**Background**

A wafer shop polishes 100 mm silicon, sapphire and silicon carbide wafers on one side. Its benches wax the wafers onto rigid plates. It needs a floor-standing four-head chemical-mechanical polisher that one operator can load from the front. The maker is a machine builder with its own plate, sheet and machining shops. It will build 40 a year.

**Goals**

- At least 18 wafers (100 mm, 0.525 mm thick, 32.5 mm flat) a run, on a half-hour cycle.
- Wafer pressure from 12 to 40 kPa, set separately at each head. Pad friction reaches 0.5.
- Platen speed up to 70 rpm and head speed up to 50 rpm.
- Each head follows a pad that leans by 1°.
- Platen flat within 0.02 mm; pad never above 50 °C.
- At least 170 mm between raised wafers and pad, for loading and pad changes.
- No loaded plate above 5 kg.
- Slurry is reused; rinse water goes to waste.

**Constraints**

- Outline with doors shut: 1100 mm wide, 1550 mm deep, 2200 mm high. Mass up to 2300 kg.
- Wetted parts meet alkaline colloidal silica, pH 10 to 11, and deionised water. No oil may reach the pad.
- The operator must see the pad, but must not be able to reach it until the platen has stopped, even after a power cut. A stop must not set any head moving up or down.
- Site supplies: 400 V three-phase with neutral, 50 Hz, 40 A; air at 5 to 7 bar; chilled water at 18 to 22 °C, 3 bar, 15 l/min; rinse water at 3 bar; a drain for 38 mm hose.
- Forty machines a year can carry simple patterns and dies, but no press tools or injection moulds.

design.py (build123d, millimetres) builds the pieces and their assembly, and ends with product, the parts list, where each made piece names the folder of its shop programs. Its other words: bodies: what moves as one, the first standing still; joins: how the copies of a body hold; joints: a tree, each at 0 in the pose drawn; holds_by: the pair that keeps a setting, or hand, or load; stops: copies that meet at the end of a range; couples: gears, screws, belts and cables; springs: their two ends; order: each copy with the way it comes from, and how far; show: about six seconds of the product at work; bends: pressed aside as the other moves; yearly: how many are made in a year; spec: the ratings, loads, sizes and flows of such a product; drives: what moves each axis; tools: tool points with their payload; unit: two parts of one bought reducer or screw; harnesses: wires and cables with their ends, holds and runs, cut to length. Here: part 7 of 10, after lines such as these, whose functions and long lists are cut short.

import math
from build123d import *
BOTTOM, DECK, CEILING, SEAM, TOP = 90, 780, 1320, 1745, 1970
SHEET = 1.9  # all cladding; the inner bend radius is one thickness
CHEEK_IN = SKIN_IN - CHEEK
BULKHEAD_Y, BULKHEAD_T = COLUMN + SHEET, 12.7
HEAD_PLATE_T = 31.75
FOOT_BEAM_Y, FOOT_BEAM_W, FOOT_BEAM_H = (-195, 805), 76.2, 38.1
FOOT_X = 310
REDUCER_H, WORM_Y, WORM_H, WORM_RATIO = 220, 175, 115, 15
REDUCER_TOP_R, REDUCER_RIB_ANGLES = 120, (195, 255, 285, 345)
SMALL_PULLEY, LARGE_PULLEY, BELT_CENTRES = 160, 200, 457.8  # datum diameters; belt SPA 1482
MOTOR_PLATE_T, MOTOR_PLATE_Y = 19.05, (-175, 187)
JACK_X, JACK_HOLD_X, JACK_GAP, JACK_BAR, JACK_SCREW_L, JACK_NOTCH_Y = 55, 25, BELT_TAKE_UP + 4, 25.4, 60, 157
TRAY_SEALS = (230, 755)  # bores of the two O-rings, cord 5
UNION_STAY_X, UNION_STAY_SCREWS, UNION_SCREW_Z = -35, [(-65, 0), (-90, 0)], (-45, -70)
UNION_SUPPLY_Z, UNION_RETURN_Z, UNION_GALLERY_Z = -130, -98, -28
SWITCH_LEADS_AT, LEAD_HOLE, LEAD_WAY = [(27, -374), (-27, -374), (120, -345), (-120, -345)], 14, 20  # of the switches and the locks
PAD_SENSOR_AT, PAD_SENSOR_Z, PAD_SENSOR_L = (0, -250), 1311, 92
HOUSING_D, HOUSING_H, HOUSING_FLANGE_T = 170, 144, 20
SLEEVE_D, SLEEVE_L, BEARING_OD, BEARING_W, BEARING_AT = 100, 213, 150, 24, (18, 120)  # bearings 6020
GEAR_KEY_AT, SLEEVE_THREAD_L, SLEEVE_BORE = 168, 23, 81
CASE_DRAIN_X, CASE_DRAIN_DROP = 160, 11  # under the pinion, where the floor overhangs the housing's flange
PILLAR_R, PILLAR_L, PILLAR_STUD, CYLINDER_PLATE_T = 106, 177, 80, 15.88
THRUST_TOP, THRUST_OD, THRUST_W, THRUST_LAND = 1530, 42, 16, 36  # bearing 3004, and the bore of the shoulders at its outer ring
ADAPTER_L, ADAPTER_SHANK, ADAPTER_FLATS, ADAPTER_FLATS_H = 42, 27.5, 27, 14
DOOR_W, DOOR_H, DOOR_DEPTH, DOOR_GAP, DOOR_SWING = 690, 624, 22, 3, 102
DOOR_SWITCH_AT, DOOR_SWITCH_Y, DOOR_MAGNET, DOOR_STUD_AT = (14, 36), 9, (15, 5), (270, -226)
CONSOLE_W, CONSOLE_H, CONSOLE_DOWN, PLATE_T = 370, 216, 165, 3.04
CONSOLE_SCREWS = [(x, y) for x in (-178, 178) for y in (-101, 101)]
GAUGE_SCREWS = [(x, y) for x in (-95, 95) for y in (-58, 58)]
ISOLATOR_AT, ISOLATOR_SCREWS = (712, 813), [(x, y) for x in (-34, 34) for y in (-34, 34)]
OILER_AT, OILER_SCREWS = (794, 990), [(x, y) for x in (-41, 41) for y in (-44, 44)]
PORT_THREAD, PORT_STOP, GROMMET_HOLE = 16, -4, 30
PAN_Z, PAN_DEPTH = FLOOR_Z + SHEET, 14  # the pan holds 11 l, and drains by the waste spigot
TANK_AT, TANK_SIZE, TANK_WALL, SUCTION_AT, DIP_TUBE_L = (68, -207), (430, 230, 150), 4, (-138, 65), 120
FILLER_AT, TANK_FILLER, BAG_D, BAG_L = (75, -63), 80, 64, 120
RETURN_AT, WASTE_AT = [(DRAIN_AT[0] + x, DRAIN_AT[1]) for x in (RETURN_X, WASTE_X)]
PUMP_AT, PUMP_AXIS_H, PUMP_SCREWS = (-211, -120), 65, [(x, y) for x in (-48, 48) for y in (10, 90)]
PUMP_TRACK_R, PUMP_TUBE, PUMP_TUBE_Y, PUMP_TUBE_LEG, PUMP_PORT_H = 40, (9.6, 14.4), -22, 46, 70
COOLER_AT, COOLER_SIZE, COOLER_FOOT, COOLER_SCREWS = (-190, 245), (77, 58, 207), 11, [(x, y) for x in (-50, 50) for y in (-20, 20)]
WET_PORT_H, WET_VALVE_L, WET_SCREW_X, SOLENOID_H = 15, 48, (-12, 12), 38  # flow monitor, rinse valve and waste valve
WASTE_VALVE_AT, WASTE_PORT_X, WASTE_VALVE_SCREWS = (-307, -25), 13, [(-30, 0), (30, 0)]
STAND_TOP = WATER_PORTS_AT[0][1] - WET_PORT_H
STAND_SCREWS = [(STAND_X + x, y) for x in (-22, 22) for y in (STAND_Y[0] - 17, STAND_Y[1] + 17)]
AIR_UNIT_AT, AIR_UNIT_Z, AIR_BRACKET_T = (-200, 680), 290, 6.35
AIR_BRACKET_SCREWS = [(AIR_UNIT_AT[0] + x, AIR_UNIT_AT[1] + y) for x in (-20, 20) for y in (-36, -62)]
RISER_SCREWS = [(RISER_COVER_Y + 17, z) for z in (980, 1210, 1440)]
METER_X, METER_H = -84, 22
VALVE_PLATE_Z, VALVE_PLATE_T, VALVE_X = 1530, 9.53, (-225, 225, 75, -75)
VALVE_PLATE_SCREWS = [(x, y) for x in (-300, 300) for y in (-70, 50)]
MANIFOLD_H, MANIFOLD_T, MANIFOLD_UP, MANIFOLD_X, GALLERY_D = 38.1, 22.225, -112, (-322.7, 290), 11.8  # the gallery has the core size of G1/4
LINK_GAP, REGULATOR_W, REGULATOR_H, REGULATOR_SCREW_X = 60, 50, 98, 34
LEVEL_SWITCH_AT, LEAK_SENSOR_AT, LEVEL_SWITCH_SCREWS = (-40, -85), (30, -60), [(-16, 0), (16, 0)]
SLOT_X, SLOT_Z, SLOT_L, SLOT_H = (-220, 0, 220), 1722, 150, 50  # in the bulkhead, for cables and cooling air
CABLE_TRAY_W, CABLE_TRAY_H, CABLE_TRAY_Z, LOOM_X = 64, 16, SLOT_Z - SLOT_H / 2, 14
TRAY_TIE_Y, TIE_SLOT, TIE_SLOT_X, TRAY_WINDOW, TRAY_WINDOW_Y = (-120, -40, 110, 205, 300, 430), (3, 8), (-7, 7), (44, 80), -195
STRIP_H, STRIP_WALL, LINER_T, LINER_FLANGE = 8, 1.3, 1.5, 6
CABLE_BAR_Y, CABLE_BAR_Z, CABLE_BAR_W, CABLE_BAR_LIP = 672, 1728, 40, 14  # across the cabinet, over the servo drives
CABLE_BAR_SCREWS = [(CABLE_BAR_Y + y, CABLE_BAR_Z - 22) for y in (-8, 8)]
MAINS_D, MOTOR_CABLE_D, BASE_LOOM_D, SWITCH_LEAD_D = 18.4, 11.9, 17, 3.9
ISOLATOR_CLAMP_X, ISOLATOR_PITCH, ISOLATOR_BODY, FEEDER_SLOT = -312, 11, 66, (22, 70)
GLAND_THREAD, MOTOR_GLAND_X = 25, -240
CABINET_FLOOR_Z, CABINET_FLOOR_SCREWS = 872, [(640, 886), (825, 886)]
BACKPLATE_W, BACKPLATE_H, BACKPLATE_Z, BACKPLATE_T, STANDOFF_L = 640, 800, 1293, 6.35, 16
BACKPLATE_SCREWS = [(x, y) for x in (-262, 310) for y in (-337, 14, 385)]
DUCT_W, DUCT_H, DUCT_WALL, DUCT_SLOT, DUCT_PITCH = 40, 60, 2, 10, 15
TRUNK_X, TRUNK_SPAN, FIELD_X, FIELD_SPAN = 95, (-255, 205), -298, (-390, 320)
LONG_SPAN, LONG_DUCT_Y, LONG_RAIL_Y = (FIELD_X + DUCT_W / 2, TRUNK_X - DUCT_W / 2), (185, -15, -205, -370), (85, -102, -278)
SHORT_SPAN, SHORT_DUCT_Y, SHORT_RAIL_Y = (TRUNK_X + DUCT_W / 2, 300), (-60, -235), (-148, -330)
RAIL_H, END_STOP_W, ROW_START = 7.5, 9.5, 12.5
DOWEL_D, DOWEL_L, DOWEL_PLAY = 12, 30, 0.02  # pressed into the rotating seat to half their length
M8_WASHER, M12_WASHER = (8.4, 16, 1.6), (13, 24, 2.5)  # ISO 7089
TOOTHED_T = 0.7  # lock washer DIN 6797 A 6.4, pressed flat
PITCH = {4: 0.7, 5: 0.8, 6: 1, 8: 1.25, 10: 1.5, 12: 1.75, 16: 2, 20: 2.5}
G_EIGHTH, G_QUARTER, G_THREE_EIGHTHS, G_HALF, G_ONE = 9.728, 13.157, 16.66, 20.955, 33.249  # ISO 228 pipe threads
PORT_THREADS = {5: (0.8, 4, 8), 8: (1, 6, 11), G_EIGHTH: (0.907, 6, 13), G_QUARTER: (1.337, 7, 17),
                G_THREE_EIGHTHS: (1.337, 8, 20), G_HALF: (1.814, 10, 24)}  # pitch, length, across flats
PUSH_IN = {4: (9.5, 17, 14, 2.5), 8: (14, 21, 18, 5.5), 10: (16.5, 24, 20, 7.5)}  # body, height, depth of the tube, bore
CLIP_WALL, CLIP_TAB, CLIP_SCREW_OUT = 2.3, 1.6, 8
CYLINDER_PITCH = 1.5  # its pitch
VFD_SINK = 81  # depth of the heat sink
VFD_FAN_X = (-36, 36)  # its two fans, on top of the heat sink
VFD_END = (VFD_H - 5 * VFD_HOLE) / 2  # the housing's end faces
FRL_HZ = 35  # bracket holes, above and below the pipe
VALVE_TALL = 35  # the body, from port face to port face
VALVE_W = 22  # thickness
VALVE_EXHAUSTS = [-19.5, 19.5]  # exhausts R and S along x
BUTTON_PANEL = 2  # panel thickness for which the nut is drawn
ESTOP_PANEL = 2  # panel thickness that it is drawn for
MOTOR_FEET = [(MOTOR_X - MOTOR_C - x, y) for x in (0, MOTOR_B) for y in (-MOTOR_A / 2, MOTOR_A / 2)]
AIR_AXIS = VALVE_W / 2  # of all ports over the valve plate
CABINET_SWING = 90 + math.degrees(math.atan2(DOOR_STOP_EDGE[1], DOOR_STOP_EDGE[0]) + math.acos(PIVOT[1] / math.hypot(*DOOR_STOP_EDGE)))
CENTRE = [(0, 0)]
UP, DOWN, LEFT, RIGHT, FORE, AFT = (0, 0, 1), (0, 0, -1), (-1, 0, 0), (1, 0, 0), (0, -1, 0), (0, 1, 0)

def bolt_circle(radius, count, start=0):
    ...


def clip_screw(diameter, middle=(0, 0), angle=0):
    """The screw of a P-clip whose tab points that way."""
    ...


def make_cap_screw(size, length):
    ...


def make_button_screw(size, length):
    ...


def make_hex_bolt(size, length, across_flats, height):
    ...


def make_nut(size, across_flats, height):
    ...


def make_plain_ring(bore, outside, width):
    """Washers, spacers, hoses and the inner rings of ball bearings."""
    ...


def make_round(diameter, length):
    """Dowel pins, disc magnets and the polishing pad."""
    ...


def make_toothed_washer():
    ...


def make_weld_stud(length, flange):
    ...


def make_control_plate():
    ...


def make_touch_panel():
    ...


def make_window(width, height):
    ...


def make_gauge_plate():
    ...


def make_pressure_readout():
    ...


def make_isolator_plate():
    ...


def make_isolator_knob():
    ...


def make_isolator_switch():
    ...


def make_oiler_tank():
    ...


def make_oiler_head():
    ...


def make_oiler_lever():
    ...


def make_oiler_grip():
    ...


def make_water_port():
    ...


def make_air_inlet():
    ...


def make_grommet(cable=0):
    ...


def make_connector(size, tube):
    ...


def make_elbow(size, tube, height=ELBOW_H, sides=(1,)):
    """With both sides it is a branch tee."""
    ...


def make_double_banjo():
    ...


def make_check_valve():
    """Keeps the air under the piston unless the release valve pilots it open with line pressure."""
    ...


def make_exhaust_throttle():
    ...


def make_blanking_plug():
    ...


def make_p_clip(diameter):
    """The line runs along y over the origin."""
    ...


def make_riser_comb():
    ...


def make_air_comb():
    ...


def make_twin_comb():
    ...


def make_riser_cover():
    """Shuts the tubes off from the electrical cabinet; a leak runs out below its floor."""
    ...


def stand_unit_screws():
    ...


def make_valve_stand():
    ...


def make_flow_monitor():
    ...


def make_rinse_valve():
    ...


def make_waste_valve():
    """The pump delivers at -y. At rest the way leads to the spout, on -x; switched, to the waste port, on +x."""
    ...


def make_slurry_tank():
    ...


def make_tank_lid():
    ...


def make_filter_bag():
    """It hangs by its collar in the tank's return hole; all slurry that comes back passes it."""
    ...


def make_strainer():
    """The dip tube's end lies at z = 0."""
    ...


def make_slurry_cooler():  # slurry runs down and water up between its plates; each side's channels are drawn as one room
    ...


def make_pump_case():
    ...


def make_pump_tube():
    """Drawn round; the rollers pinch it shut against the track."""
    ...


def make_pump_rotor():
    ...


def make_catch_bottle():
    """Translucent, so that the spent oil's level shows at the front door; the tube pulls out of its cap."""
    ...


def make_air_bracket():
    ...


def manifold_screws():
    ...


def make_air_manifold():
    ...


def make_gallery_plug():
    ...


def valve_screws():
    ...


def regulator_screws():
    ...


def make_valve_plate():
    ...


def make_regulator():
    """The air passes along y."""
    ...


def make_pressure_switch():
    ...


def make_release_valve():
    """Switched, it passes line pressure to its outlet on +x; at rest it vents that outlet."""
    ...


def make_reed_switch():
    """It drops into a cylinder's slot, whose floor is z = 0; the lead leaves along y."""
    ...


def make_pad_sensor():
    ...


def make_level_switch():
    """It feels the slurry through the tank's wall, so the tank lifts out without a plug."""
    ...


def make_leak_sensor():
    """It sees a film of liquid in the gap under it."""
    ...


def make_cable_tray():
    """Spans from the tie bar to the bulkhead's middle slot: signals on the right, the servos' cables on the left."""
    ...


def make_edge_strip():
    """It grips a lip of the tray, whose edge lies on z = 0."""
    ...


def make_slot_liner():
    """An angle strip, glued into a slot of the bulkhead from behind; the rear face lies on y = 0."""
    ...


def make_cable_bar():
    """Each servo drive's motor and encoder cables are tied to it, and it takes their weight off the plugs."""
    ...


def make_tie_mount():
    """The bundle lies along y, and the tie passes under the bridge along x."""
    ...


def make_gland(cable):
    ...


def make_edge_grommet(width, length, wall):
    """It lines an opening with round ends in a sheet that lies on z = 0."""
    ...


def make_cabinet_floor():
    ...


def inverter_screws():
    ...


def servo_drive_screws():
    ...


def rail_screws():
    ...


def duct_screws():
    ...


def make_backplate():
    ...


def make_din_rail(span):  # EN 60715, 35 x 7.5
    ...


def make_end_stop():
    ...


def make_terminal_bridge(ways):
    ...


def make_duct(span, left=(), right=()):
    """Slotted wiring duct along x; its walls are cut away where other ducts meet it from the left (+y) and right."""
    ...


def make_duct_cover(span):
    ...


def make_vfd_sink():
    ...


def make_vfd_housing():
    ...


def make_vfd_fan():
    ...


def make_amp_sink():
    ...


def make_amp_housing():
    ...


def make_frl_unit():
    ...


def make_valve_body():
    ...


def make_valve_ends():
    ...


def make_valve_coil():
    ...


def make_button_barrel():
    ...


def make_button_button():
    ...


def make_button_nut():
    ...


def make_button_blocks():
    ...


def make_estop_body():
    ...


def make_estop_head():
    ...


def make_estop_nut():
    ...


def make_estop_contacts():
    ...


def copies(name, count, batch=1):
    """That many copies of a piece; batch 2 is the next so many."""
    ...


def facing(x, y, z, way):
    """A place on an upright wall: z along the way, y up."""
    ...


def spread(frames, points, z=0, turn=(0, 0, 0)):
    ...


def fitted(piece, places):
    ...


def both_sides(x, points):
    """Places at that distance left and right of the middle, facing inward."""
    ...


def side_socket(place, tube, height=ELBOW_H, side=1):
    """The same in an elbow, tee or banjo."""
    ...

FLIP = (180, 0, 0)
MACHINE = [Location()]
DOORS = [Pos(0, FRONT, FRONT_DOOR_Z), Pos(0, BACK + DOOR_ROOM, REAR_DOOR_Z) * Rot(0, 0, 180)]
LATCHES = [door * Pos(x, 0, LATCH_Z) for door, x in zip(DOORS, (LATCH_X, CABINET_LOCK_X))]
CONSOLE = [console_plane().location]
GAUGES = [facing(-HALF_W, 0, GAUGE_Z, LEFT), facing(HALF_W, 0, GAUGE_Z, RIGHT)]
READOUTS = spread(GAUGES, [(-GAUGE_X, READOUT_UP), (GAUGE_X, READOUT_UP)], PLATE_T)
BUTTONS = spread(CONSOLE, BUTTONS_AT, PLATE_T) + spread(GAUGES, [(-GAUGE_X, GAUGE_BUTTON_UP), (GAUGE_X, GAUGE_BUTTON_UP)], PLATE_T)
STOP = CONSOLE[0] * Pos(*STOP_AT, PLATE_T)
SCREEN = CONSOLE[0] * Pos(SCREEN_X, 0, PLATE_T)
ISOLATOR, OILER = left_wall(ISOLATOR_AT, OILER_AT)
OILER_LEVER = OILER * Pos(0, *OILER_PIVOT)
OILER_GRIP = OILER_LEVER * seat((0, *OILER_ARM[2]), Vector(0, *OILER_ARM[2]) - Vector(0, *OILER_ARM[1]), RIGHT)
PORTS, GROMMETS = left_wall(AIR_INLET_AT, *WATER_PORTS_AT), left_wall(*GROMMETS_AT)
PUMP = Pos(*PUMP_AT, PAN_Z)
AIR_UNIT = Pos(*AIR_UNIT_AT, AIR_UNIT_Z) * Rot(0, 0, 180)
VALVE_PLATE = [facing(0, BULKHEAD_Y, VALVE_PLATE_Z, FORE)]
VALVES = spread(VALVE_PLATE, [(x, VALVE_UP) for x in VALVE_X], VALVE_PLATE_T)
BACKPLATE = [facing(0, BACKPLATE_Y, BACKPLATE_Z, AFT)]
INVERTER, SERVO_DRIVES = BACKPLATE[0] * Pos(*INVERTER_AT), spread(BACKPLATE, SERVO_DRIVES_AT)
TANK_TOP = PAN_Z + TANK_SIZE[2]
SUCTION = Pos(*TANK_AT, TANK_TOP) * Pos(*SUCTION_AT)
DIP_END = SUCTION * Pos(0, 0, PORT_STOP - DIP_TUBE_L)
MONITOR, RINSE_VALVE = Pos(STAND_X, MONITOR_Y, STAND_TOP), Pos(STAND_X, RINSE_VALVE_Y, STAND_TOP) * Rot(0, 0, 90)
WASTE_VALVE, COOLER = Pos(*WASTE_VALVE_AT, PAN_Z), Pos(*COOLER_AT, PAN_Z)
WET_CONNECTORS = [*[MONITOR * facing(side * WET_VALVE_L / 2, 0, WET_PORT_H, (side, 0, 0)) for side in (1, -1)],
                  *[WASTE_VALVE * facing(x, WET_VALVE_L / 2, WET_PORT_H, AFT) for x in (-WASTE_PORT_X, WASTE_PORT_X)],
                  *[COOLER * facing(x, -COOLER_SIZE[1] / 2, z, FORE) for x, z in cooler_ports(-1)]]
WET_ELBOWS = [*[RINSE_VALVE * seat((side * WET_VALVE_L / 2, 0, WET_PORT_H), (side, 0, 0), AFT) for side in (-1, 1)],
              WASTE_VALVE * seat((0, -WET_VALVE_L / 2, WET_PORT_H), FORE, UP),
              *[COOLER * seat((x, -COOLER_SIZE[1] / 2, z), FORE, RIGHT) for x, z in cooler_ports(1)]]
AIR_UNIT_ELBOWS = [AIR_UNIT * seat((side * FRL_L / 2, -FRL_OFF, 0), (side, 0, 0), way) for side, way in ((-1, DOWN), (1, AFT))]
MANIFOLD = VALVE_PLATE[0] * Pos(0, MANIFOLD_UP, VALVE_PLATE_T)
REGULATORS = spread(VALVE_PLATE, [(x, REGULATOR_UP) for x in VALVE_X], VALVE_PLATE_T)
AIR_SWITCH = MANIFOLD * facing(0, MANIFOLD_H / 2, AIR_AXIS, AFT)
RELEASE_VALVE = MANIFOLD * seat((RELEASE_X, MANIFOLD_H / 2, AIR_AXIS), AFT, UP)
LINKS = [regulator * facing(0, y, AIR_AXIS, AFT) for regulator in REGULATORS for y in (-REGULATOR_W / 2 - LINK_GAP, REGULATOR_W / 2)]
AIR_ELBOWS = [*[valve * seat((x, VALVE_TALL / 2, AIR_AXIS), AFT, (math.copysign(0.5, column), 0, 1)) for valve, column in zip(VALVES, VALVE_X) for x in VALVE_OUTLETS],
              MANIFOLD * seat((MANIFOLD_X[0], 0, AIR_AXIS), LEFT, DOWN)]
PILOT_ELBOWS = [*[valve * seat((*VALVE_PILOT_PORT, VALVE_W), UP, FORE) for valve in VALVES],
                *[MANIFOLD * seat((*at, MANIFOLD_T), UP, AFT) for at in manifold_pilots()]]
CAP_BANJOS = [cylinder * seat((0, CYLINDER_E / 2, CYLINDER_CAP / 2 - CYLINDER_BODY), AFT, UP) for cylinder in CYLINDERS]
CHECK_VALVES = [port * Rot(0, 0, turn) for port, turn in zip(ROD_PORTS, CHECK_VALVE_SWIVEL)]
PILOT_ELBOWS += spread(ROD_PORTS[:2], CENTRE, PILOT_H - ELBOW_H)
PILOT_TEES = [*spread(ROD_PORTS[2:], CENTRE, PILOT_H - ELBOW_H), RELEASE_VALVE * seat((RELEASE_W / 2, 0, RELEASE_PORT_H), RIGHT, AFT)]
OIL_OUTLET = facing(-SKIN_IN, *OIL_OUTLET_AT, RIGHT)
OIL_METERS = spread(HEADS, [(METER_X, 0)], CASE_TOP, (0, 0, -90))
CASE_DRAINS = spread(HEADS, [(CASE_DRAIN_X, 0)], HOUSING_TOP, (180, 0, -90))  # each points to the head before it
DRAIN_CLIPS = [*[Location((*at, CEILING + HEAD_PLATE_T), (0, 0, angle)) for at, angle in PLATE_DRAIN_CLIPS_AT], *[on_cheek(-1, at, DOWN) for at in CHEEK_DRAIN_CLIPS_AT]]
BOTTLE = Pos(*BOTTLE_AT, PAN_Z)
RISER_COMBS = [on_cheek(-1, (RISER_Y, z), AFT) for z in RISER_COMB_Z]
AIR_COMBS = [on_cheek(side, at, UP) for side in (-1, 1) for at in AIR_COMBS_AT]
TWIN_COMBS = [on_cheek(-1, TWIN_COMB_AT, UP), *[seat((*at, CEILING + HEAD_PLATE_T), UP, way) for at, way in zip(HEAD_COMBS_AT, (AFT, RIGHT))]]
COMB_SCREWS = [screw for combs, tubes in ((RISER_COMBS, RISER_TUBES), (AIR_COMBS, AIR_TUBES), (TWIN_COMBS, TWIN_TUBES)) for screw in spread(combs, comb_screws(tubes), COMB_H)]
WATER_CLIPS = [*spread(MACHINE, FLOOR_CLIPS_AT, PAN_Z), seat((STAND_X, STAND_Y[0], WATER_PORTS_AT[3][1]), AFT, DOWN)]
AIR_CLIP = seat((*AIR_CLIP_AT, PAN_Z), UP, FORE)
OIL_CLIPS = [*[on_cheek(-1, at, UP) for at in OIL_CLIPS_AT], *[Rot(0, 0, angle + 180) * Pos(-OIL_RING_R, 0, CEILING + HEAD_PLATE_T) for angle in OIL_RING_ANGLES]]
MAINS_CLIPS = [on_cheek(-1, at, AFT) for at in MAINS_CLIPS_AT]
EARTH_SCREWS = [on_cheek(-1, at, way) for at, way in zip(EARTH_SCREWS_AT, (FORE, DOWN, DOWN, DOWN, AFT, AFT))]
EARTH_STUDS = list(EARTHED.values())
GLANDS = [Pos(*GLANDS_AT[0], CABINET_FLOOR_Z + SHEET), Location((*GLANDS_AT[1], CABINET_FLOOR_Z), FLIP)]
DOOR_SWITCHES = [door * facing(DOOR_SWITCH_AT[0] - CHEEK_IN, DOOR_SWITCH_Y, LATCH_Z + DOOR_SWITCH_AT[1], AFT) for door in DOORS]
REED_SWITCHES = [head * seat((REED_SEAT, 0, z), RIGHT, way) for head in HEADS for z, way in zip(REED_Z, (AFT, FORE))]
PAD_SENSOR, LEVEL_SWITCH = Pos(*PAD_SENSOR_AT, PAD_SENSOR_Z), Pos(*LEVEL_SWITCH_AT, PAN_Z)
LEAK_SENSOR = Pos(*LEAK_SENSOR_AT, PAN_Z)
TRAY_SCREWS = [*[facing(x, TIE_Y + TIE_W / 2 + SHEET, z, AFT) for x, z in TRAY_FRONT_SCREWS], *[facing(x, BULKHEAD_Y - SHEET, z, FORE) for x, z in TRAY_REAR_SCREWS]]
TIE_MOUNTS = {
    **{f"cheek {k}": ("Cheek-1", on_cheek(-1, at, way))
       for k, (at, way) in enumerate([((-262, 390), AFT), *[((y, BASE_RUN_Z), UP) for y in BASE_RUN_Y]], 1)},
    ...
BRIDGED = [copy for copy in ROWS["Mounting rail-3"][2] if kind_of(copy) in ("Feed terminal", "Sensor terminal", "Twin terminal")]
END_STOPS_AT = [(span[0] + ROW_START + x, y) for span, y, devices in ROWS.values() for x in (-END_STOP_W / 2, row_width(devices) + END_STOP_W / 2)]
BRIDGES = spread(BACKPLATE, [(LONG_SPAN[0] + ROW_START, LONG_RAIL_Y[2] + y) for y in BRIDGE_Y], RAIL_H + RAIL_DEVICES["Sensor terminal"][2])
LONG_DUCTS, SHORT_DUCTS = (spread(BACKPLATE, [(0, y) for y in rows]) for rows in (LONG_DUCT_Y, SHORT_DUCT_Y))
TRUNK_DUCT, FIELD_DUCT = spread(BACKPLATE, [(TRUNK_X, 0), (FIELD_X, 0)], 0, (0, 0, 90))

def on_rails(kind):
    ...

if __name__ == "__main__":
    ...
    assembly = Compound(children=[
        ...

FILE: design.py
        *fitted(make_round(*DOOR_MAGNET), spread(DOOR_SWITCHES, CENTRE, SHEET - DOOR_SWITCH_Y)),  # Door magnet
        CONSOLE[0] * make_control_plate(),  # Control plate-1
        *fitted(make_button_screw(4, 8), spread(CONSOLE, CONSOLE_SCREWS, PLATE_T)),  # Control plate screw
        SCREEN * make_touch_panel(),  # Touch panel-1
        SCREEN * Pos(0, 0, 3.5) * make_window(209.6, 135.6),  # Touch screen-1
        *fitted(make_button_barrel(), BUTTONS[:3]),  # Console button barrel
        *fitted(make_button_barrel(), BUTTONS[3:]),  # Head button barrel
        BUTTONS[0] * make_button_button(),  # Yellow button-1
        *fitted(make_button_button(), [BUTTONS[1], *BUTTONS[3:]]),  # Green button
        BUTTONS[2] * make_button_button(),  # Red button-1
        *fitted(make_button_nut(), spread(BUTTONS, CENTRE, BUTTON_PANEL - PLATE_T)),  # Button nut
        *fitted(make_button_blocks(), BUTTONS),  # Button contacts
        STOP * make_estop_body(),  # Emergency stop body-1
        STOP * make_estop_head(),  # Emergency stop head-1
        STOP * Pos(0, 0, ESTOP_PANEL - PLATE_T) * make_estop_nut(),  # Emergency stop nut-1
        STOP * make_estop_contacts(),  # Emergency stop contacts-1
        *fitted(make_gauge_plate(), GAUGES),  # Gauge plate
        *fitted(make_button_screw(4, 8), spread(GAUGES, GAUGE_SCREWS, PLATE_T)),  # Gauge plate screw
        *fitted(make_pressure_readout(), READOUTS),  # Pressure readout
        *fitted(make_window(29.6, 33.6), spread(READOUTS, CENTRE, 2.6)),  # Readout display
        ISOLATOR * make_isolator_plate(),  # Isolator plate-1
        ISOLATOR * make_isolator_knob(),  # Isolator knob-1
        ISOLATOR * Pos(0, 0, -SHEET) * make_isolator_switch(),  # Isolator switch-1
        *fitted(make_button_screw(4, 16), spread([ISOLATOR], ISOLATOR_SCREWS, 7)),  # Isolator screw
        OILER * make_oiler_tank(),  # Oil pump tank-1
        OILER * make_oiler_head(),  # Oil pump head-1
        OILER * Pos(8, 0, 56.8) * make_window(15.8, 71.8),  # Oil sight glass-1
        OILER_LEVER * make_oiler_lever(),  # Oil pump lever-1
        OILER_GRIP * make_oiler_grip(),  # Oil pump grip-1
        *fitted(make_cap_screw(6, 20), spread([OILER], OILER_SCREWS, 5)),  # Oil pump screw
        PORTS[0] * make_air_inlet(),  # Air inlet-1
        *fitted(make_water_port(), [*PORTS[1:], SUCTION]),  # Water port
        *fitted(make_nut(PORT_THREAD, 19, 5), spread(PORTS, CENTRE, -SHEET, FLIP) + spread([SUCTION], CENTRE, -TANK_WALL, FLIP)),  # Port nut
        GROMMETS[0] * make_grommet(MAINS_D),  # Mains grommet-1
        GROMMETS[1] * make_grommet(),  # Grommet-1
        Pos(*TANK_AT, PAN_Z) * make_slurry_tank(),  # Slurry tank-1
        Pos(*TANK_AT, TANK_TOP) * Pos(*FILLER_AT) * make_tank_lid(),  # Tank lid-1
        Pos(*RETURN_AT, TANK_TOP) * make_filter_bag(),  # Filter bag-1
        DIP_END * make_plain_ring(PUSH_IN[10][3], 10, DIP_TUBE_L),  # Dip tube-1
        DIP_END * make_strainer(),  # Strainer-1
        PUMP * make_pump_case(),  # Slurry pump case-1
        PUMP * Pos(0, 0, PUMP_AXIS_H) * make_pump_rotor(),  # Slurry pump rotor-1
        PUMP * Pos(0, PUMP_TUBE_Y, PUMP_AXIS_H) * make_pump_tube(),  # Slurry pump tube-1
        *fitted(make_cap_screw(4, 8), spread([PUMP], PUMP_SCREWS, 4) + spread([COOLER], COOLER_SCREWS, 4)),  # Slurry pump screw
        COOLER * make_slurry_cooler(),  # Slurry cooler-1
        WASTE_VALVE * make_waste_valve(),  # Waste valve-1
        *fitted(make_cap_screw(4, 8), spread([WASTE_VALVE], WASTE_VALVE_SCREWS, 4)),  # Waste valve screw
        LEVEL_SWITCH * make_level_switch(),  # Level switch-1
        LEAK_SENSOR * make_leak_sensor(),  # Leak sensor-1
        *fitted(make_cap_screw(4, 8), spread([LEVEL_SWITCH, LEAK_SENSOR], LEVEL_SWITCH_SCREWS, 4)),  # Level switch screw
        Location() * make_valve_stand(),  # Valve stand-1
        *fitted(make_button_screw(4, 8), spread(MACHINE, STAND_SCREWS, PAN_Z + SHEET) + spread(MACHINE, stand_unit_screws(), STAND_TOP - SHEET, FLIP)),  # Stand screw
        MONITOR * make_flow_monitor(),  # Flow monitor-1
        RINSE_VALVE * make_rinse_valve(),  # Rinse valve-1
        *fitted(make_connector(G_QUARTER, 10), WET_CONNECTORS),  # Wet connector
        *fitted(make_elbow(G_QUARTER, 10), WET_ELBOWS),  # Wet elbow
        *fitted(make_p_clip(10), WATER_CLIPS),  # Water clip
        AIR_CLIP * make_p_clip(8),  # Air clip-1
        *fitted(make_button_screw(4, 6), spread(WATER_CLIPS, [clip_screw(10)], CLIP_TAB) + spread([AIR_CLIP], [clip_screw(8)], CLIP_TAB)),  # Clip screw
        *fitted(make_riser_comb(), RISER_COMBS),  # Riser comb
        *fitted(make_air_comb(), AIR_COMBS),  # Air comb
        *fitted(make_twin_comb(), TWIN_COMBS),  # Twin comb
        *fitted(make_cap_screw(5, 25), COMB_SCREWS),  # Comb screw
        Location() * make_riser_cover(),  # Riser cover-1
        *fitted(make_button_screw(5, 10), [facing(SHEET - CHEEK_IN, y, z, RIGHT) for y, z in RISER_SCREWS]),  # Riser screw
        Location() * make_air_bracket(),  # Air bracket-1
        *fitted(make_cap_screw(4, 12), spread(MACHINE, AIR_BRACKET_SCREWS, PAN_Z + AIR_BRACKET_T)),  # Air bracket screw
        AIR_UNIT * make_frl_unit(),  # Air service unit-1
        *fitted(make_cap_screw(6, 10), [AIR_UNIT * facing(0, -4, z, FORE) for z in (-FRL_HZ, FRL_HZ)]),  # Air unit screw
        *fitted(make_elbow(G_THREE_EIGHTHS, 8), AIR_UNIT_ELBOWS),  # Air unit elbow
        VALVE_PLATE[0] * make_valve_plate(),  # Valve plate-1
        *fitted(make_cap_screw(6, 20), spread(VALVE_PLATE, VALVE_PLATE_SCREWS, VALVE_PLATE_T)),  # Valve plate screw
        *fitted(make_valve_body(), VALVES),  # Valve body
        *fitted(make_valve_ends(), VALVES),  # Valve ends
        *fitted(make_valve_coil(), VALVES),  # Valve coil
        *fitted(make_cap_screw(4, 30), spread(VALVE_PLATE, valve_screws(), VALVE_PLATE_T + VALVE_W)),  # Valve screw
        *fitted(make_regulator(), REGULATORS),  # Pressure regulator
        *fitted(make_cap_screw(4, 8), spread(VALVE_PLATE, regulator_screws(), VALVE_PLATE_T + 3)),  # Regulator screw
        MANIFOLD * make_air_manifold(),  # Air manifold-1
        *fitted(make_cap_screw(4, 30), spread(VALVE_PLATE, manifold_screws(), VALVE_PLATE_T + MANIFOLD_T)),  # Valve screw
        MANIFOLD * facing(MANIFOLD_X[1], 0, AIR_AXIS, RIGHT) * make_gallery_plug(),  # Gallery plug-1
        AIR_SWITCH * make_pressure_switch(),  # Air pressure switch-1
        RELEASE_VALVE * make_release_valve(),  # Release valve-1
        *fitted(make_connector(G_QUARTER, 8), [link * end for link in LINKS for end in (Location(), Location((0, 0, LINK_GAP), FLIP))]),  # Air connector
        *fitted(make_plain_ring(PUSH_IN[8][3], 8, LINK_GAP - 6), spread(LINKS, CENTRE, 3)),  # Link tube
        *fitted(make_elbow(G_QUARTER, 8), AIR_ELBOWS),  # Air elbow
        *fitted(make_exhaust_throttle(), [valve * facing(x, -VALVE_TALL / 2, AIR_AXIS, FORE) for valve in VALVES for x in VALVE_EXHAUSTS]),  # Exhaust throttle
        *fitted(make_elbow(5, 4), PILOT_ELBOWS),  # Pilot elbow
        *fitted(make_double_banjo(), CAP_BANJOS),  # Cap banjo
        *fitted(make_check_valve(), CHECK_VALVES),  # Pilot check valve
        *fitted(make_elbow(5, 4, sides=(1, -1)), PILOT_TEES),  # Pilot tee
        OIL_OUTLET * make_connector(8, 4),  # Oil connector-1
        *fitted(make_p_clip(4), OIL_CLIPS),  # Oil clip
        *fitted(make_button_screw(5, 10), spread(OIL_CLIPS, [clip_screw(4)], CLIP_TAB) + spread(DRAIN_CLIPS, [clip_screw(8)], CLIP_TAB)),  # Oil clip screw
        *fitted(make_elbow(8, 4, METER_H, (1, -1)), OIL_METERS),  # Oil meter
        side_socket(OIL_METERS[2], 4, METER_H) * make_blanking_plug(),  # Blanking plug-1
        *fitted(make_elbow(G_EIGHTH, 8, CASE_DRAIN_DROP, (1, -1)), CASE_DRAINS[:3]),  # Oil drain tee
        CASE_DRAINS[3] * make_elbow(G_EIGHTH, 8, CASE_DRAIN_DROP),  # Oil drain elbow-1
        *fitted(make_p_clip(8), DRAIN_CLIPS),  # Oil drain clip
        BOTTLE * make_catch_bottle(),  # Oil catch bottle-1
        *fitted(make_reed_switch(), REED_SWITCHES),  # Reed switch
        PAD_SENSOR * make_pad_sensor(),  # Pad temperature sensor-1
        *fitted(make_nut(PORT_THREAD, 19, 5), [Pos(*PAD_SENSOR_AT, CEILING + HEAD_PLATE_T), Location((*PAD_SENSOR_AT, CEILING - SHEET), FLIP)]),  # Port nut
        *fitted(make_edge_grommet(LEAD_HOLE, LEAD_HOLE, (LEAD_HOLE - SWITCH_LEAD_D) / 2), spread(MACHINE, SWITCH_LEADS_AT, CEILING - SHEET)),  # Ceiling grommet
        Location() * make_cable_tray(),  # Cable tray-1
        *fitted(make_button_screw(5, 10), TRAY_SCREWS),  # Cable tray screw

        Pos(0, TRAY_WINDOW_Y, CABLE_TRAY_Z) * make_edge_grommet(*TRAY_WINDOW, LINER_T),  # Tray grommet-1
        *fitted(make_edge_strip(), [Pos(side * (CABLE_TRAY_W - SHEET) / 2, 0, CABLE_TRAY_Z + CABLE_TRAY_H) for side in (-1, 1)]),  # Edge strip
        *fitted(make_slot_liner(), [Pos(x, BULKHEAD_Y + BULKHEAD_T, SLOT_Z) for x in SLOT_X[1:]]),  # Slot liner
        Pos(0, CABLE_BAR_Y, CABLE_BAR_Z) * make_cable_bar(),  # Cable bar-1
        *fitted(make_button_screw(5, 10), both_sides(CHEEK_IN - SHEET, CABLE_BAR_SCREWS)),  # Cable tray screw
        *fitted(make_tie_mount(), [place for _, place in TIE_MOUNTS.values()]),  # Tie mount
        *fitted(make_p_clip(MAINS_D), MAINS_CLIPS),  # Mains clip
        *fitted(make_button_screw(5, 10), spread(MAINS_CLIPS, [clip_screw(MAINS_D)], CLIP_TAB)),  # Mains clip screw
        *fitted(make_weld_stud(12, 13), EARTH_STUDS),  # Earth stud
        *fitted(make_toothed_washer(), EARTH_SCREWS + spread(EARTH_STUDS, CENTRE, 1)),  # Toothed washer
        *fitted(make_hex_bolt(6, 12, 10, 4), spread(EARTH_SCREWS, CENTRE, TOOTHED_T)),  # Earth screw
        *fitted(make_nut(6, 10, 5.2), spread(EARTH_STUDS, CENTRE, 1 + TOOTHED_T)),  # Earth nut
        Pos(0, 0, CABINET_FLOOR_Z) * make_cabinet_floor(),  # Cabinet floor-1
        *fitted(make_button_screw(5, 10), both_sides(CHEEK_IN - SHEET, CABINET_FLOOR_SCREWS)),  # Cabinet floor screw
        GLANDS[0] * make_gland(MOTOR_CABLE_D),  # Motor gland-1
        GLANDS[1] * make_gland(BASE_LOOM_D),  # Base gland-1
        *fitted(make_nut(GLAND_THREAD, 30, 6), spread(GLANDS, CENTRE, -SHEET, FLIP)),  # Gland nut
        Pos(ISOLATOR_CLAMP_X, ISOLATOR_AT[0], CABINET_FLOOR_Z) * make_edge_grommet(*FEEDER_SLOT, LINER_T),  # Floor grommet-1
        BACKPLATE[0] * make_backplate(),  # Backplate-1
        *fitted(make_plain_ring(8.4, 16, STANDOFF_L), spread(BACKPLATE, BACKPLATE_SCREWS, -BACKPLATE_T - STANDOFF_L)),  # Backplate spacer
        *fitted(make_plain_ring(*M8_WASHER), spread(BACKPLATE, BACKPLATE_SCREWS)),  # Backplate washer
        *fitted(make_cap_screw(8, 35), spread(BACKPLATE, BACKPLATE_SCREWS, M8_WASHER[2])),  # Backplate screw
        *fitted(make_din_rail(LONG_SPAN), spread(BACKPLATE, [(0, y) for y in LONG_RAIL_Y])),  # Mounting rail
        *fitted(make_din_rail(SHORT_SPAN), spread(BACKPLATE, [(0, y) for y in SHORT_RAIL_Y])),  # Short rail
        *fitted(make_button_screw(4, 8), spread(BACKPLATE, rail_screws(), 1)),  # Rail screw
        *fitted(make_end_stop(), spread(BACKPLATE, END_STOPS_AT, RAIL_H)),  # End stop
        *on_rails("Earth block"),  # Earth block
        *on_rails("Neutral block"),  # Neutral block
        *on_rails("Main breaker"),  # Main breaker
        *on_rails("Contactor"),  # Contactor
        *on_rails("Distribution block"),  # Distribution block
        *on_rails("Inverter breaker"),  # Inverter breaker
        *on_rails("Branch breaker"),  # Branch breaker
        *on_rails("Power supply"),  # Power supply
        *on_rails("Controller"),  # Controller
        *on_rails("Digital module"),  # Digital module
        *on_rails("Analogue module"),  # Analogue module
        *on_rails("Circuit protector"),  # Circuit protector
        *on_rails("Safety relay"),  # Safety relay
        *on_rails("Safety timer"),  # Safety timer
        *on_rails("Feed terminal"),  # Feed terminal
        *on_rails("Sensor terminal"),  # Sensor terminal
        *on_rails("Twin terminal"),  # Twin terminal
        *on_rails("Switch terminal"),  # Switch terminal
        *on_rails("Fan terminal"),  # Fan terminal
        *fitted(make_terminal_bridge(len(BRIDGED)), BRIDGES),  # Terminal bridge
        INVERTER * make_vfd_sink(),  # Inverter sink-1
        INVERTER * make_vfd_housing(),  # Inverter housing-1
        *fitted(make_vfd_fan(), [INVERTER * facing(x, VFD_END, VFD_SINK / 2, AFT) for x in VFD_FAN_X]),  # Inverter fan
        *fitted(make_cap_screw(5, 10), spread(BACKPLATE, inverter_screws(), 3)),  # Inverter screw
        *fitted(make_amp_sink(), SERVO_DRIVES),  # Servo drive sink
        *fitted(make_amp_housing(), SERVO_DRIVES),  # Servo drive housing
        *fitted(make_cap_screw(4, 10), spread(BACKPLATE, servo_drive_screws(), 3)),  # Servo drive screw
        *fitted(make_duct(LONG_SPAN), LONG_DUCTS),  # Long duct
        *fitted(make_duct(SHORT_SPAN), SHORT_DUCTS),  # Short duct
        TRUNK_DUCT * make_duct(TRUNK_SPAN, LONG_DUCT_Y[:3], SHORT_DUCT_Y),  # Trunk duct-1
        FIELD_DUCT * make_duct(FIELD_SPAN, right=LONG_DUCT_Y),  # Field duct-1
        *fitted(make_button_screw(4, 8), spread(BACKPLATE, duct_screws(), DUCT_WALL)),  # Duct screw
        *fitted(make_duct_cover(LONG_SPAN), spread(LONG_DUCTS, CENTRE, DUCT_H)),  # Long duct cover
        *fitted(make_duct_cover(SHORT_SPAN), spread(SHORT_DUCTS, CENTRE, DUCT_H)),  # Short duct cover
        TRUNK_DUCT * Pos(0, 0, DUCT_H) * make_duct_cover(TRUNK_SPAN),  # Trunk duct cover-1
        FIELD_DUCT * Pos(0, 0, DUCT_H) * make_duct_cover(FIELD_SPAN),  # Field duct cover-1
    ])


# ======== Product ========

def made(material, finish, *names, **more):
    return {name: {"folder": name.lower().replace(" ", "_"), "material": material, "finish": finish, **more} for name in names}


def standard(designation, *names, **more):
    return {name: {"bought": designation, **more} for name in names}


def unit(designation, *parts):
    """A bought unit; each part is (name, material, finish, grams, threads...)."""
    return {name: {"bought": designation, "material": material, "finish": finish, "grams": grams, **({"threads": list(threads)} if threads else {})}
            for name, material, finish, grams, *threads in parts}


def thread(male, size, start, end, pitch=None):
    return {"male": male, "d": size, "pitch": pitch or PITCH[size], "from": list(start), "to": list(end)}


def tapped(places, size, start, end, pitch=None):
    return [thread(False, size, (x, y, start), (x, y, end), pitch) for x, y in places]


def shank(size, start, end, pitch=None):
    return thread(True, size, (0, 0, start), (0, 0, end), pitch)


def stud(size):
    """The thread of a fitting."""
    pitch, length, _ = PORT_THREADS[size]
    return shank(size, -length, 0, pitch)


def port(size, at, out, depth=9):
    return thread(False, size, at, Vector(at) - Vector(out) * depth, PORT_THREADS[size][0])


def kit(number, *names):
    """The copies that belong to the head or door of that number; (name, count) where it has several."""
    return [copy for name in names for copy in copies(*((name, 1) if isinstance(name, str) else name), number)]


def put(names, way=UP, travel=400):
    return {"put": [names] if isinstance(names, str) else names, "from": list(way), "travel": travel}


def led(names, *moves):
    return {"put": [names] if isinstance(names, str) else names, "path": [list(move) for move in moves]}


def group(name, first, *steps):
    return {"group": name, "steps": [{"put": [first] if isinstance(first, str) else first}, *steps]}


def joined(kind, host, guests):
    return [[guest, host, kind] for guest in ([guests] if isinstance(guests, str) else guests)]


WHITE, BLACK, STAINLESS, FRAME_PAINT = "#f0f0ee paint", "#17181a paint", "stainless steel", "light grey paint"
HEAD_NUMBERS = (1, 2, 3, 4)
DOOR_KITS = {"front": (DOORS[0], LATCHES[0], DOOR_SWING, ["Latch body-1", "Latch cam-1"]),
             "cabinet": (DOORS[1], LATCHES[1], CABINET_SWING, ["Cabinet lock body-1", "Cabinet lock cam-1"])}
BUTTON_BARRELS = [*copies("Console button barrel", 3), *copies("Head button barrel", 4)]
BUTTON_CAPS = ["Yellow button-1", "Green button-1", "Red button-1", "Green button-2", "Green button-3", "Green button-4", "Green button-5"]
CROSS_MEMBERS = [*copies("Foot beam", 2), *copies("Drive beam", 3), "Deck plate-1", "Bulkhead-1", "Head plate-1"]
DUCTS = [*copies("Long duct", len(LONG_DUCT_Y)), *copies("Short duct", len(SHORT_DUCT_Y)), "Trunk duct-1", "Field duct-1"]
DUCT_COVERS = [duct.replace("duct", "duct cover") for duct in DUCTS]
MOUNT_COPIES = dict(zip(TIE_MOUNTS, copies("Tie mount", len(TIE_MOUNTS))))
PLATEN_RATIO = WORM_RATIO * LARGE_PULLEY / SMALL_PULLEY
PLANET_RATIO = 20
HEAD_FORCE = 1900  # newtons: 49 kPa on five wafers
PAD_FRICTION = 0.5
PLATEN_TORQUE, HEAD_TORQUE = 1100, 110  # rated, in newton metres
SLURRY_PUMP = "peristaltic pump with brushless gear motor and soft-start driver, 24 V 80 W, tube 9.6 x 2.4, speed by 0 to 10 V, to 600 rpm and 6 l/min"
WET_THREADS = [*[port(G_QUARTER, (side * WET_VALVE_L / 2, 0, WET_PORT_H), (side, 0, 0)) for side in (-1, 1)], *tapped([(x, 0) for x in WET_SCREW_X], 4, 0, 8)]

PIECES = {
    **made("mild steel S235", FRAME_PAINT, "Cheek", "Drive beam", "Deck plate", "Bulkhead", "Head plate", "Tie bar", "Drive base"),
    **made("mild steel S235", FRAME_PAINT, "Foot beam", threads=tapped([(-FOOT_X, 0), (FOOT_X, 0)], 20, 0, FOOT_BEAM_H)),
    **made("mild steel S235", FRAME_PAINT, "Motor plate", threads=tapped(MOTOR_FEET, 12, MOTOR_PLATE_T, 0)),
    **made("mild steel S235", "zinc steel", "Jack block", "Hood block", "Case floor", "Cylinder plate", "Pivot block", "Union stay", "Air bracket"),
    **made("steel DC01", WHITE, "Left panel", "Right panel", "Panel hook", "Apron", "Nose panel", "Nose top", "Pod shell", "Left pod cheek", "Right pod cheek",
           "Hood shell", "Hood side", "Rear panel", "Fan panel", "Motor cover", "Door", "Cabinet door", "Door collar"),
    **made("steel DC01", BLACK, "Gauge plate"),
    **made("steel DC01", "yellow paint", "Belt guard", "Belt guard side", "Belt guard back", "Belt guard end"),
    **made("galvanised steel DX51D", "zinc steel", "Cabinet floor", "Cable tray", "Cable bar", "Bay fan plate"),
    **made("aluminium 5052-H32", "aluminium", "Backplate"),
    **made("steel C45", "blackened steel", "Prop rod", "Outer clamp ring", "Inner clamp ring", "Inner spacer", "Outer spacer", "Thrust cover"),
    **made("steel C45", "blackened steel", "Rod adapter", threads=[*tapped(CENTRE, 20, ADAPTER_L, 12, CYLINDER_PITCH), shank(20, -ADAPTER_SHANK, -THRUST_W, 1)]),
    **made("steel C45", "zinc steel", "Pillar", threads=[shank(10, -PILLAR_STUD, 22 - PILLAR_STUD)]),
    **made("alloy steel 42CrMo4", "steel", "Head gear", "Pinion"),
    **made("alloy steel 42CrMo4", "steel", "Drive sleeve", threads=[shank(SLEEVE_D, SLEEVE_L - SLEEVE_THREAD_L, SLEEVE_L, 2)]),
    **made("cast iron", "grey paint", "Fixed seat"),
    **made("cast iron", "#3c3e3c paint", "Spindle housing", threads=tapped(bolt_circle(PILLAR_R, 4, 45), 10, HOUSING_H, HOUSING_H - HOUSING_FLANGE_T)),
    **made("ductile iron", "nickel", "Rotating seat"),
    **made("stainless steel 304", STAINLESS, "Floor pan", "Column panel", "Ceiling", "Control plate", "Centre tube",
           "Valve stand", "Riser cover"),
    **made("stainless steel 316", STAINLESS, "Basin bowl", "Basin floor", "Basin weir", "Drain spigot", "Waste spigot", "Spout flange", "Spout",
           "Drive flange", "End washer", "Retaining plate", "Pressure disc", "Splash collar"),
    **made("stainless steel 316", BLACK, "Basin band", "Lower track"),
    **made("stainless steel 420", STAINLESS, "Platen shaft"),
    **made("hardened shaft steel", "ground steel", "Spindle"),
    **made("stainless steel 430", STAINLESS, "Platen", "Cooling tray", "Platen skirt"),  # one alloy, so that the table stays flat as it warms
    **made("steel C45", "steel", "Spline key"),
    **made("aluminium 6061-T6", "aluminium", "Gear case", "Oil dam", "Valve plate"),
    **made("aluminium 6063-T6", "aluminium", "Air manifold"),
    **made("aluminium 6061-T6", BLACK, "Top track"),
    **made("aluminium 6063-T6", BLACK, "Left guard rim", "Right guard rim"),
    **made("acetal (POM)", "white plastic", "Platen cap", "Door keeper", "Riser comb", "Air comb", "Twin comb"),
    **made("acrylic", "#44484c clear plastic", "Fixed pane", "Right pane", "Left pane"),
    **made("acrylic", "clear", "Pane pull"),
    **made("rubber EPDM", "black rubber", "Friction facing", "Pane buffer"),
    **made("ceramic Al2O3", "#d9d8d0 ceramic", "Carrier"),

    **standard("ISO4762 M4x8", "Pod screw", "Regulator screw"),
    **standard("ISO4762 M4x8", "Slurry pump screw", "Waste valve screw", "Level switch screw", finish=STAINLESS),
    **standard("ISO4762 M4x10", "Servo drive screw"),
    **standard("ISO4762 M4x12", "Air bracket screw", finish=STAINLESS),
    **standard("ISO7380 M4x10", "Track screw", "Bay fan screw", finish=STAINLESS),
    **standard("ISO4762 M4x20", "Keeper screw"),
    **standard("ISO4762 M4x30", "Pivot screw"),
    **standard("ISO4762 M4x30", "Valve screw"),
    **standard("ISO4762 M5x10", "Inverter screw", "Belt guard screw"),
    **standard("ISO4762 M5x12", "Collar screw", finish=STAINLESS),
    **standard("ISO4762 M5x16", "Hub screw"),
    **standard("ISO4762 M5x16", "Diverter screw", finish=STAINLESS),
    **standard("ISO4017 M5x16", "Thrust screw"),
    **standard("ISO4762 M5x25", "Comb screw"),
    **standard("ISO4762 M5x35", "Hood block screw"),
    **standard("ISO4762 M6x10", "Air unit screw"),
    **standard("ISO4762 M6x12", "Stay screw"),
    **standard("ISO4762 M6x16", "Servo screw"),
    **standard("ISO4762 M6x20", "Spout screw", "Case screw", "Gearbox screw", "Valve plate screw"),
    **standard("ISO4762 M6x20", "Oil pump screw", finish=STAINLESS),
    **standard("ISO4762 M6x25", "Disc screw", finish=STAINLESS),
    **standard("ISO4762 M8x25", "Inner clamp screw"),
    **standard("ISO4762 M8x30", "Basin screw", finish=STAINLESS),
    **standard("ISO4762 M8x35", "Backplate screw"),
    **standard("ISO4762 M8x40", "Platen screw", "Outer clamp screw", finish=STAINLESS),
    **standard("ISO4762 M10x30", "Pillar screw", "Cylinder screw"),
    **standard("ISO4762 M10x45", "Jack block screw"),
    **standard(f"ISO4762 M10x{JACK_SCREW_L}", "Jack screw"),
    **standard("ISO4762 M10x70", "Tie screw"),
    **standard("ISO4762 M12x40", "Upper rod screw", "Seat screw", "Shaft screw", "Housing screw"),
    **standard("ISO4762 M12x35", "Lower rod screw"),
    **standard("ISO4762 M12x45", "Base screw"),
    **standard("ISO4762 M12x55", "Tray screw"),
    **standard("ISO4762 M16x40", "Reducer screw"),
    **standard("ROD M12x55", "Motor stud"),
    **standard("ISO7089 M8", "Backplate washer"),
    **standard("ISO7089 M12", "Motor washer", "Motor plate washer"),
    **standard("ISO4032 M12", "Motor nut"),
    **standard("ISO4017 M6x12", "Earth screw"),
    **standard("ISO4017 M12x40", "Motor plate bolt"),
    **standard("ISO4026 M8x16", "Pulley set screw"),
    **standard("ISO7380 M4x6", "Clip screw", finish=STAINLESS),
    **standard("ISO7380 M4x8", "Rim screw", "Cover screw", "Fan panel screw", "Control plate screw", "Rail screw", "Duct screw", "Stand screw", "Belt guard top screw", finish=STAINLESS),
    **standard("ISO7380 M4x8", "Gauge plate screw", finish="blackened steel"),
    **standard("ISO7380 M4x16", "Isolator screw", finish="blackened steel"),
    **standard("ISO7380 M5x10", "Floor screw", "Apron screw", "Ceiling screw", "Nose screw", "Hood screw", "Bay plate screw",
               "Side screw", "Cabinet floor screw", "Riser screw", "Oil clip screw", "Mains clip screw", "Cable tray screw",
               finish=STAINLESS),
    **standard("ISO7380 M5x12", "Rear screw", finish=STAINLESS),
    **standard("ISO7380 M8x16", "Pinion screw"),
    **standard("ISO10642 M5x16", "End screw", finish=STAINLESS),
    **standard("ISO10642 M6x20", "Flange screw", finish=STAINLESS),
    **standard("ISO10642 M8x60", "Platen cap screw", finish=STAINLESS),
    **standard("ISO4032 M6", "Column nut", "Earth nut"),
    **standard("ISO4032 M20", "Foot nut"),
    **standard("ISO4035 M8x1", "Switch nut", finish=STAINLESS),
    **standard("ISO4035 M20x1.5", "Rod nut"),
    **standard("NYLON M6", "Pivot washer"),
    **standard("ISO2338 4x12", "Stop pin", finish=STAINLESS),
    **standard("ISO2338 4x16", "Bayonet pin", finish=STAINLESS),
    **standard("ISO2338 6x24", "Pivot pin"),
    **standard("ISO2338 10x18", "Drive pin", finish=STAINLESS),
    **standard(f"ISO2338 {DOWEL_D}x{DOWEL_L}", "Shaft dowel", "Tray dowel"),
    **standard("ORING 16x2", "Port O-ring"),
    **standard("ORING 40x3", "Shaft O-ring"),
    **standard(f"ORING {TRAY_SEALS[0]}x5", "Inner tray O-ring"),
    **standard(f"ORING {TRAY_SEALS[1]}x5", "Outer tray O-ring"),
    **standard("MAGNET 6x3", "Pane magnet"),
    **standard("MAGNET 15x5", "Door magnet"),

    **unit("weld stud M6 x 25, ISO 13918 PT, stainless A2", ("Column stud", "stainless steel 304", STAINLESS, 4.6, shank(6, 2, 25))),
    **unit("earthing weld stud M6 x 12 with a 13 mm contact flange, coppered steel", ("Earth stud", "mild steel", "copper", 2.8, shank(6, 1, 12))),
    **unit("self-clinching nut M4 for sheet from 1.4 mm, hardened stainless", ("Clinch nut", "stainless steel", STAINLESS, 0.7, *tapped(CENTRE, 4, -1.4, 2))),
    **unit("large washer ISO 7093 M6, 6.4 x 18 x 1.6", ("Column washer", "mild steel", "zinc steel", 2.8)),
    **unit("toothed lock washer DIN 6797 A 6.4", ("Toothed washer", "spring steel", "zinc steel", 0.3)),
    **unit("stainless levelling foot M20 x 96, base 84, 2000 kg", ("Levelling foot", "stainless steel 304", STAINLESS, 800, shank(20, 30, 126))),
    **unit("grease nipple DIN 71412 A, G1/8, stainless", ("Grease nipple", "stainless steel 303", STAINLESS, 11, stud(G_EIGHTH))),
    **unit("parallel key DIN 6885 A 20 x 12 x 160", ("Shaft key", "steel C45", "steel", 293)),
    **unit("parallel key DIN 6885 A 12 x 8 x 40", ("Gear key", "steel C45", "steel", 28)),
    **unit("bonded sealing washer M8, 8.7 x 14 x 1, stainless with an EPDM lip", ("Bonded washer", "stainless steel 316", STAINLESS, 0.6)),
    **unit("spacer sleeve 8.4 x 20 x 28, stainless", ("Cap spacer", "stainless steel 303", STAINLESS, 57)),
    **unit("shaft end washer 8.4 x 32 x 2.5", ("Pinion washer", "mild steel", "zinc steel", 15)),
    **unit("laminated shim 13 x 44, peeled to 1 in layers of 0.05", ("Rod shim", "stainless steel 304", STAINLESS, 11)),
    **unit("spacer sleeve 12.5 x 18 x 19.2", ("Slide sleeve", "mild steel", "zinc steel", 20)),
    **unit(f"spacer sleeve 8.4 x 16 x {STANDOFF_L}", ("Backplate spacer", "mild steel", "zinc steel", 18)),
    **unit("self-locking bearing lock nut M100 x 2, 130 x 18", ("Sleeve nut", "steel C45", "steel", 700, *tapped(CENTRE, SLEEVE_D, 0, 18, 2))),
    **unit("precision lock nut M20 x 1, 32 x 10, radial screws", ("Adapter nut", "steel C45", "blackened steel", 36, *tapped(CENTRE, 20, 0, 10, 1))),
    **unit("ball spline nut, size 60, 90 x 140, four rows, greased, without seals, matched to its shaft, static moment 1300 N m",
           ("Ball spline nut", "bearing steel", "ground steel", 2600)),
    **unit("deep groove ball bearing 6020 2RS, 100 x 150 x 24",
           ("Sleeve bearing inner", "bearing steel", "ground steel", 450), ("Sleeve bearing outer", "bearing steel", "ground steel", 800)),
    **unit("double-row angular contact ball bearing 3004-2RS, 20 x 42 x 16",
           ("Thrust bearing inner", "bearing steel", "ground steel", 30), ("Thrust bearing outer", "bearing steel", "ground steel", 60)),
    **unit("spherical plain bearing GE30-2RS, 30 x 47 x 22, stainless, PTFE lined, sealed on both sides",
           ("Swivel inner", "stainless steel 440C", "ground steel", 80), ("Swivel outer", "stainless steel 440C", "ground steel", 72)),
    **unit("V-ring VA-100 for seats of 98 to 105, fitted 9 high, FKM", ("Swivel V-ring", "rubber FKM", "black rubber", 18)),
    **unit("crossed roller bearing 300 x 360 x 25, split outer ring, 178 kN",
           ("Platen bearing outer", "bearing steel", "ground steel", 3407), ("Platen bearing inner", "bearing steel", "ground steel", 2493)),
    **unit("rotary shaft seal 320 x 360 x 18, type AS, FKM", ("Platen lip seal", "rubber FKM", "black rubber", 620)),
    **unit("rotary shaft seal 110 x 130 x 12, type AS, FKM", ("Sleeve lip seal", "rubber FKM", "black rubber", 75)),
    **unit("disc bellows 96 x 156, 8 folds, closed 20, open 255, cuffs 100 and 126, FKM", ("Bellows", "rubber FKM", "black rubber", 220),
           ("Lower cuff", "rubber FKM", "black rubber", 11), ("Upper cuff", "rubber FKM", "black rubber", 9)),
    **unit("low-profile stepless band clamp 130, stainless", ("Lower cuff clamp", "stainless steel 304", STAINLESS, 14)),
    **unit("low-profile stepless band clamp 104, stainless", ("Upper cuff clamp", "stainless steel 304", STAINLESS, 11)),
    **unit("ball plunger M6 x 14, slot, stainless, heavy spring, 19 to 28 N, with a locking patch", ("Ball plunger", "stainless steel 303", STAINLESS, 2.5, shank(6, -14, 0))),
    **unit("socket screw plug G1/4, stainless", ("Water plug", "stainless steel 316", STAINLESS, 9, shank(G_QUARTER, -10, 0, 1.337))),
    **unit("large IEC foot motor 160M B3 with M40 socket, 11 kW, 1460 rpm, 400 V 21.5 A", ("Motor housing", "cast iron", "grey paint", 78200),
           ("Motor cowl", "mild steel", "black paint", 3450), ("Motor shaft", "steel C45", "steel", 33350)),
    **unit("worm reducer 175, ratio 15, upright hollow bore 70, input shaft 42, 1700 N m",
           ("Reducer case", "cast iron", "blue paint", 88000, *tapped(bolt_circle(REDUCER_TOP_R, 6), 12, REDUCER_H, REDUCER_H - 22)),
           ("Reducer output", "cast iron and bronze", "steel", 22000), ("Reducer worm", "case-hardening steel", "steel", 8000)),
    **unit("V-pulley SPA 200 x 3, bore 42 with keyway", ("Reducer pulley", "cast iron", "blackened steel", 8000, thread(False, 8, (0, 40, 13), (0, 24.3, 13)))),
    **unit("V-pulley SPA 160 x 3, bore 42 with keyway", ("Motor pulley", "cast iron", "blackened steel", 5500, thread(False, 8, (0, 40, 13), (0, 24.3, 13)))),
    **standard("wedge belt SPA 1482, matched", "Belt", material="rubber", finish="black rubber", grams=180, flexible=True),
    **unit("two-passage rotary union for water, rotor G1, ports G1/2, 10 bar", ("Union rotor", "stainless steel 304", STAINLESS, 700, shank(G_ONE, 0, 18, 2.309)),
           ("Union housing", "brass", "brass", 3200, *[thread(False, 6, (UNION_STAY_X, 0, z), (UNION_STAY_X + 10, 0, z)) for z in UNION_SCREW_Z],
            *[port(G_HALF, (0, -UNION_STAY_X, z), AFT, 14) for z in (UNION_SUPPLY_Z, UNION_RETURN_Z)])),
    **unit("self-adhesive polyurethane polishing pad 808 x 1.5", ("Polishing pad", "polyurethane", "#c9c6cf plastic", 500)),
    **standard("silicon wafer 100 x 0.525", "Wafer", material="crystal silicon", finish="#5c6068 plastic", grams=9.5),
    **unit("EPDM drain hose 38 x 47", ("Drain hose", "rubber EPDM", "black rubber", 90)),
    **unit("EPDM drain hose 25 x 31, 255 long", ("Return hose", "rubber EPDM", "black rubber", 85)),
    **unit("EPDM drain hose 25 x 31, 440 long", ("Waste hose", "rubber EPDM", "black rubber", 145)),
    **unit("worm-drive hose clip 25 to 40, stainless", ("Branch clip", "stainless steel 304", STAINLESS, 18)),
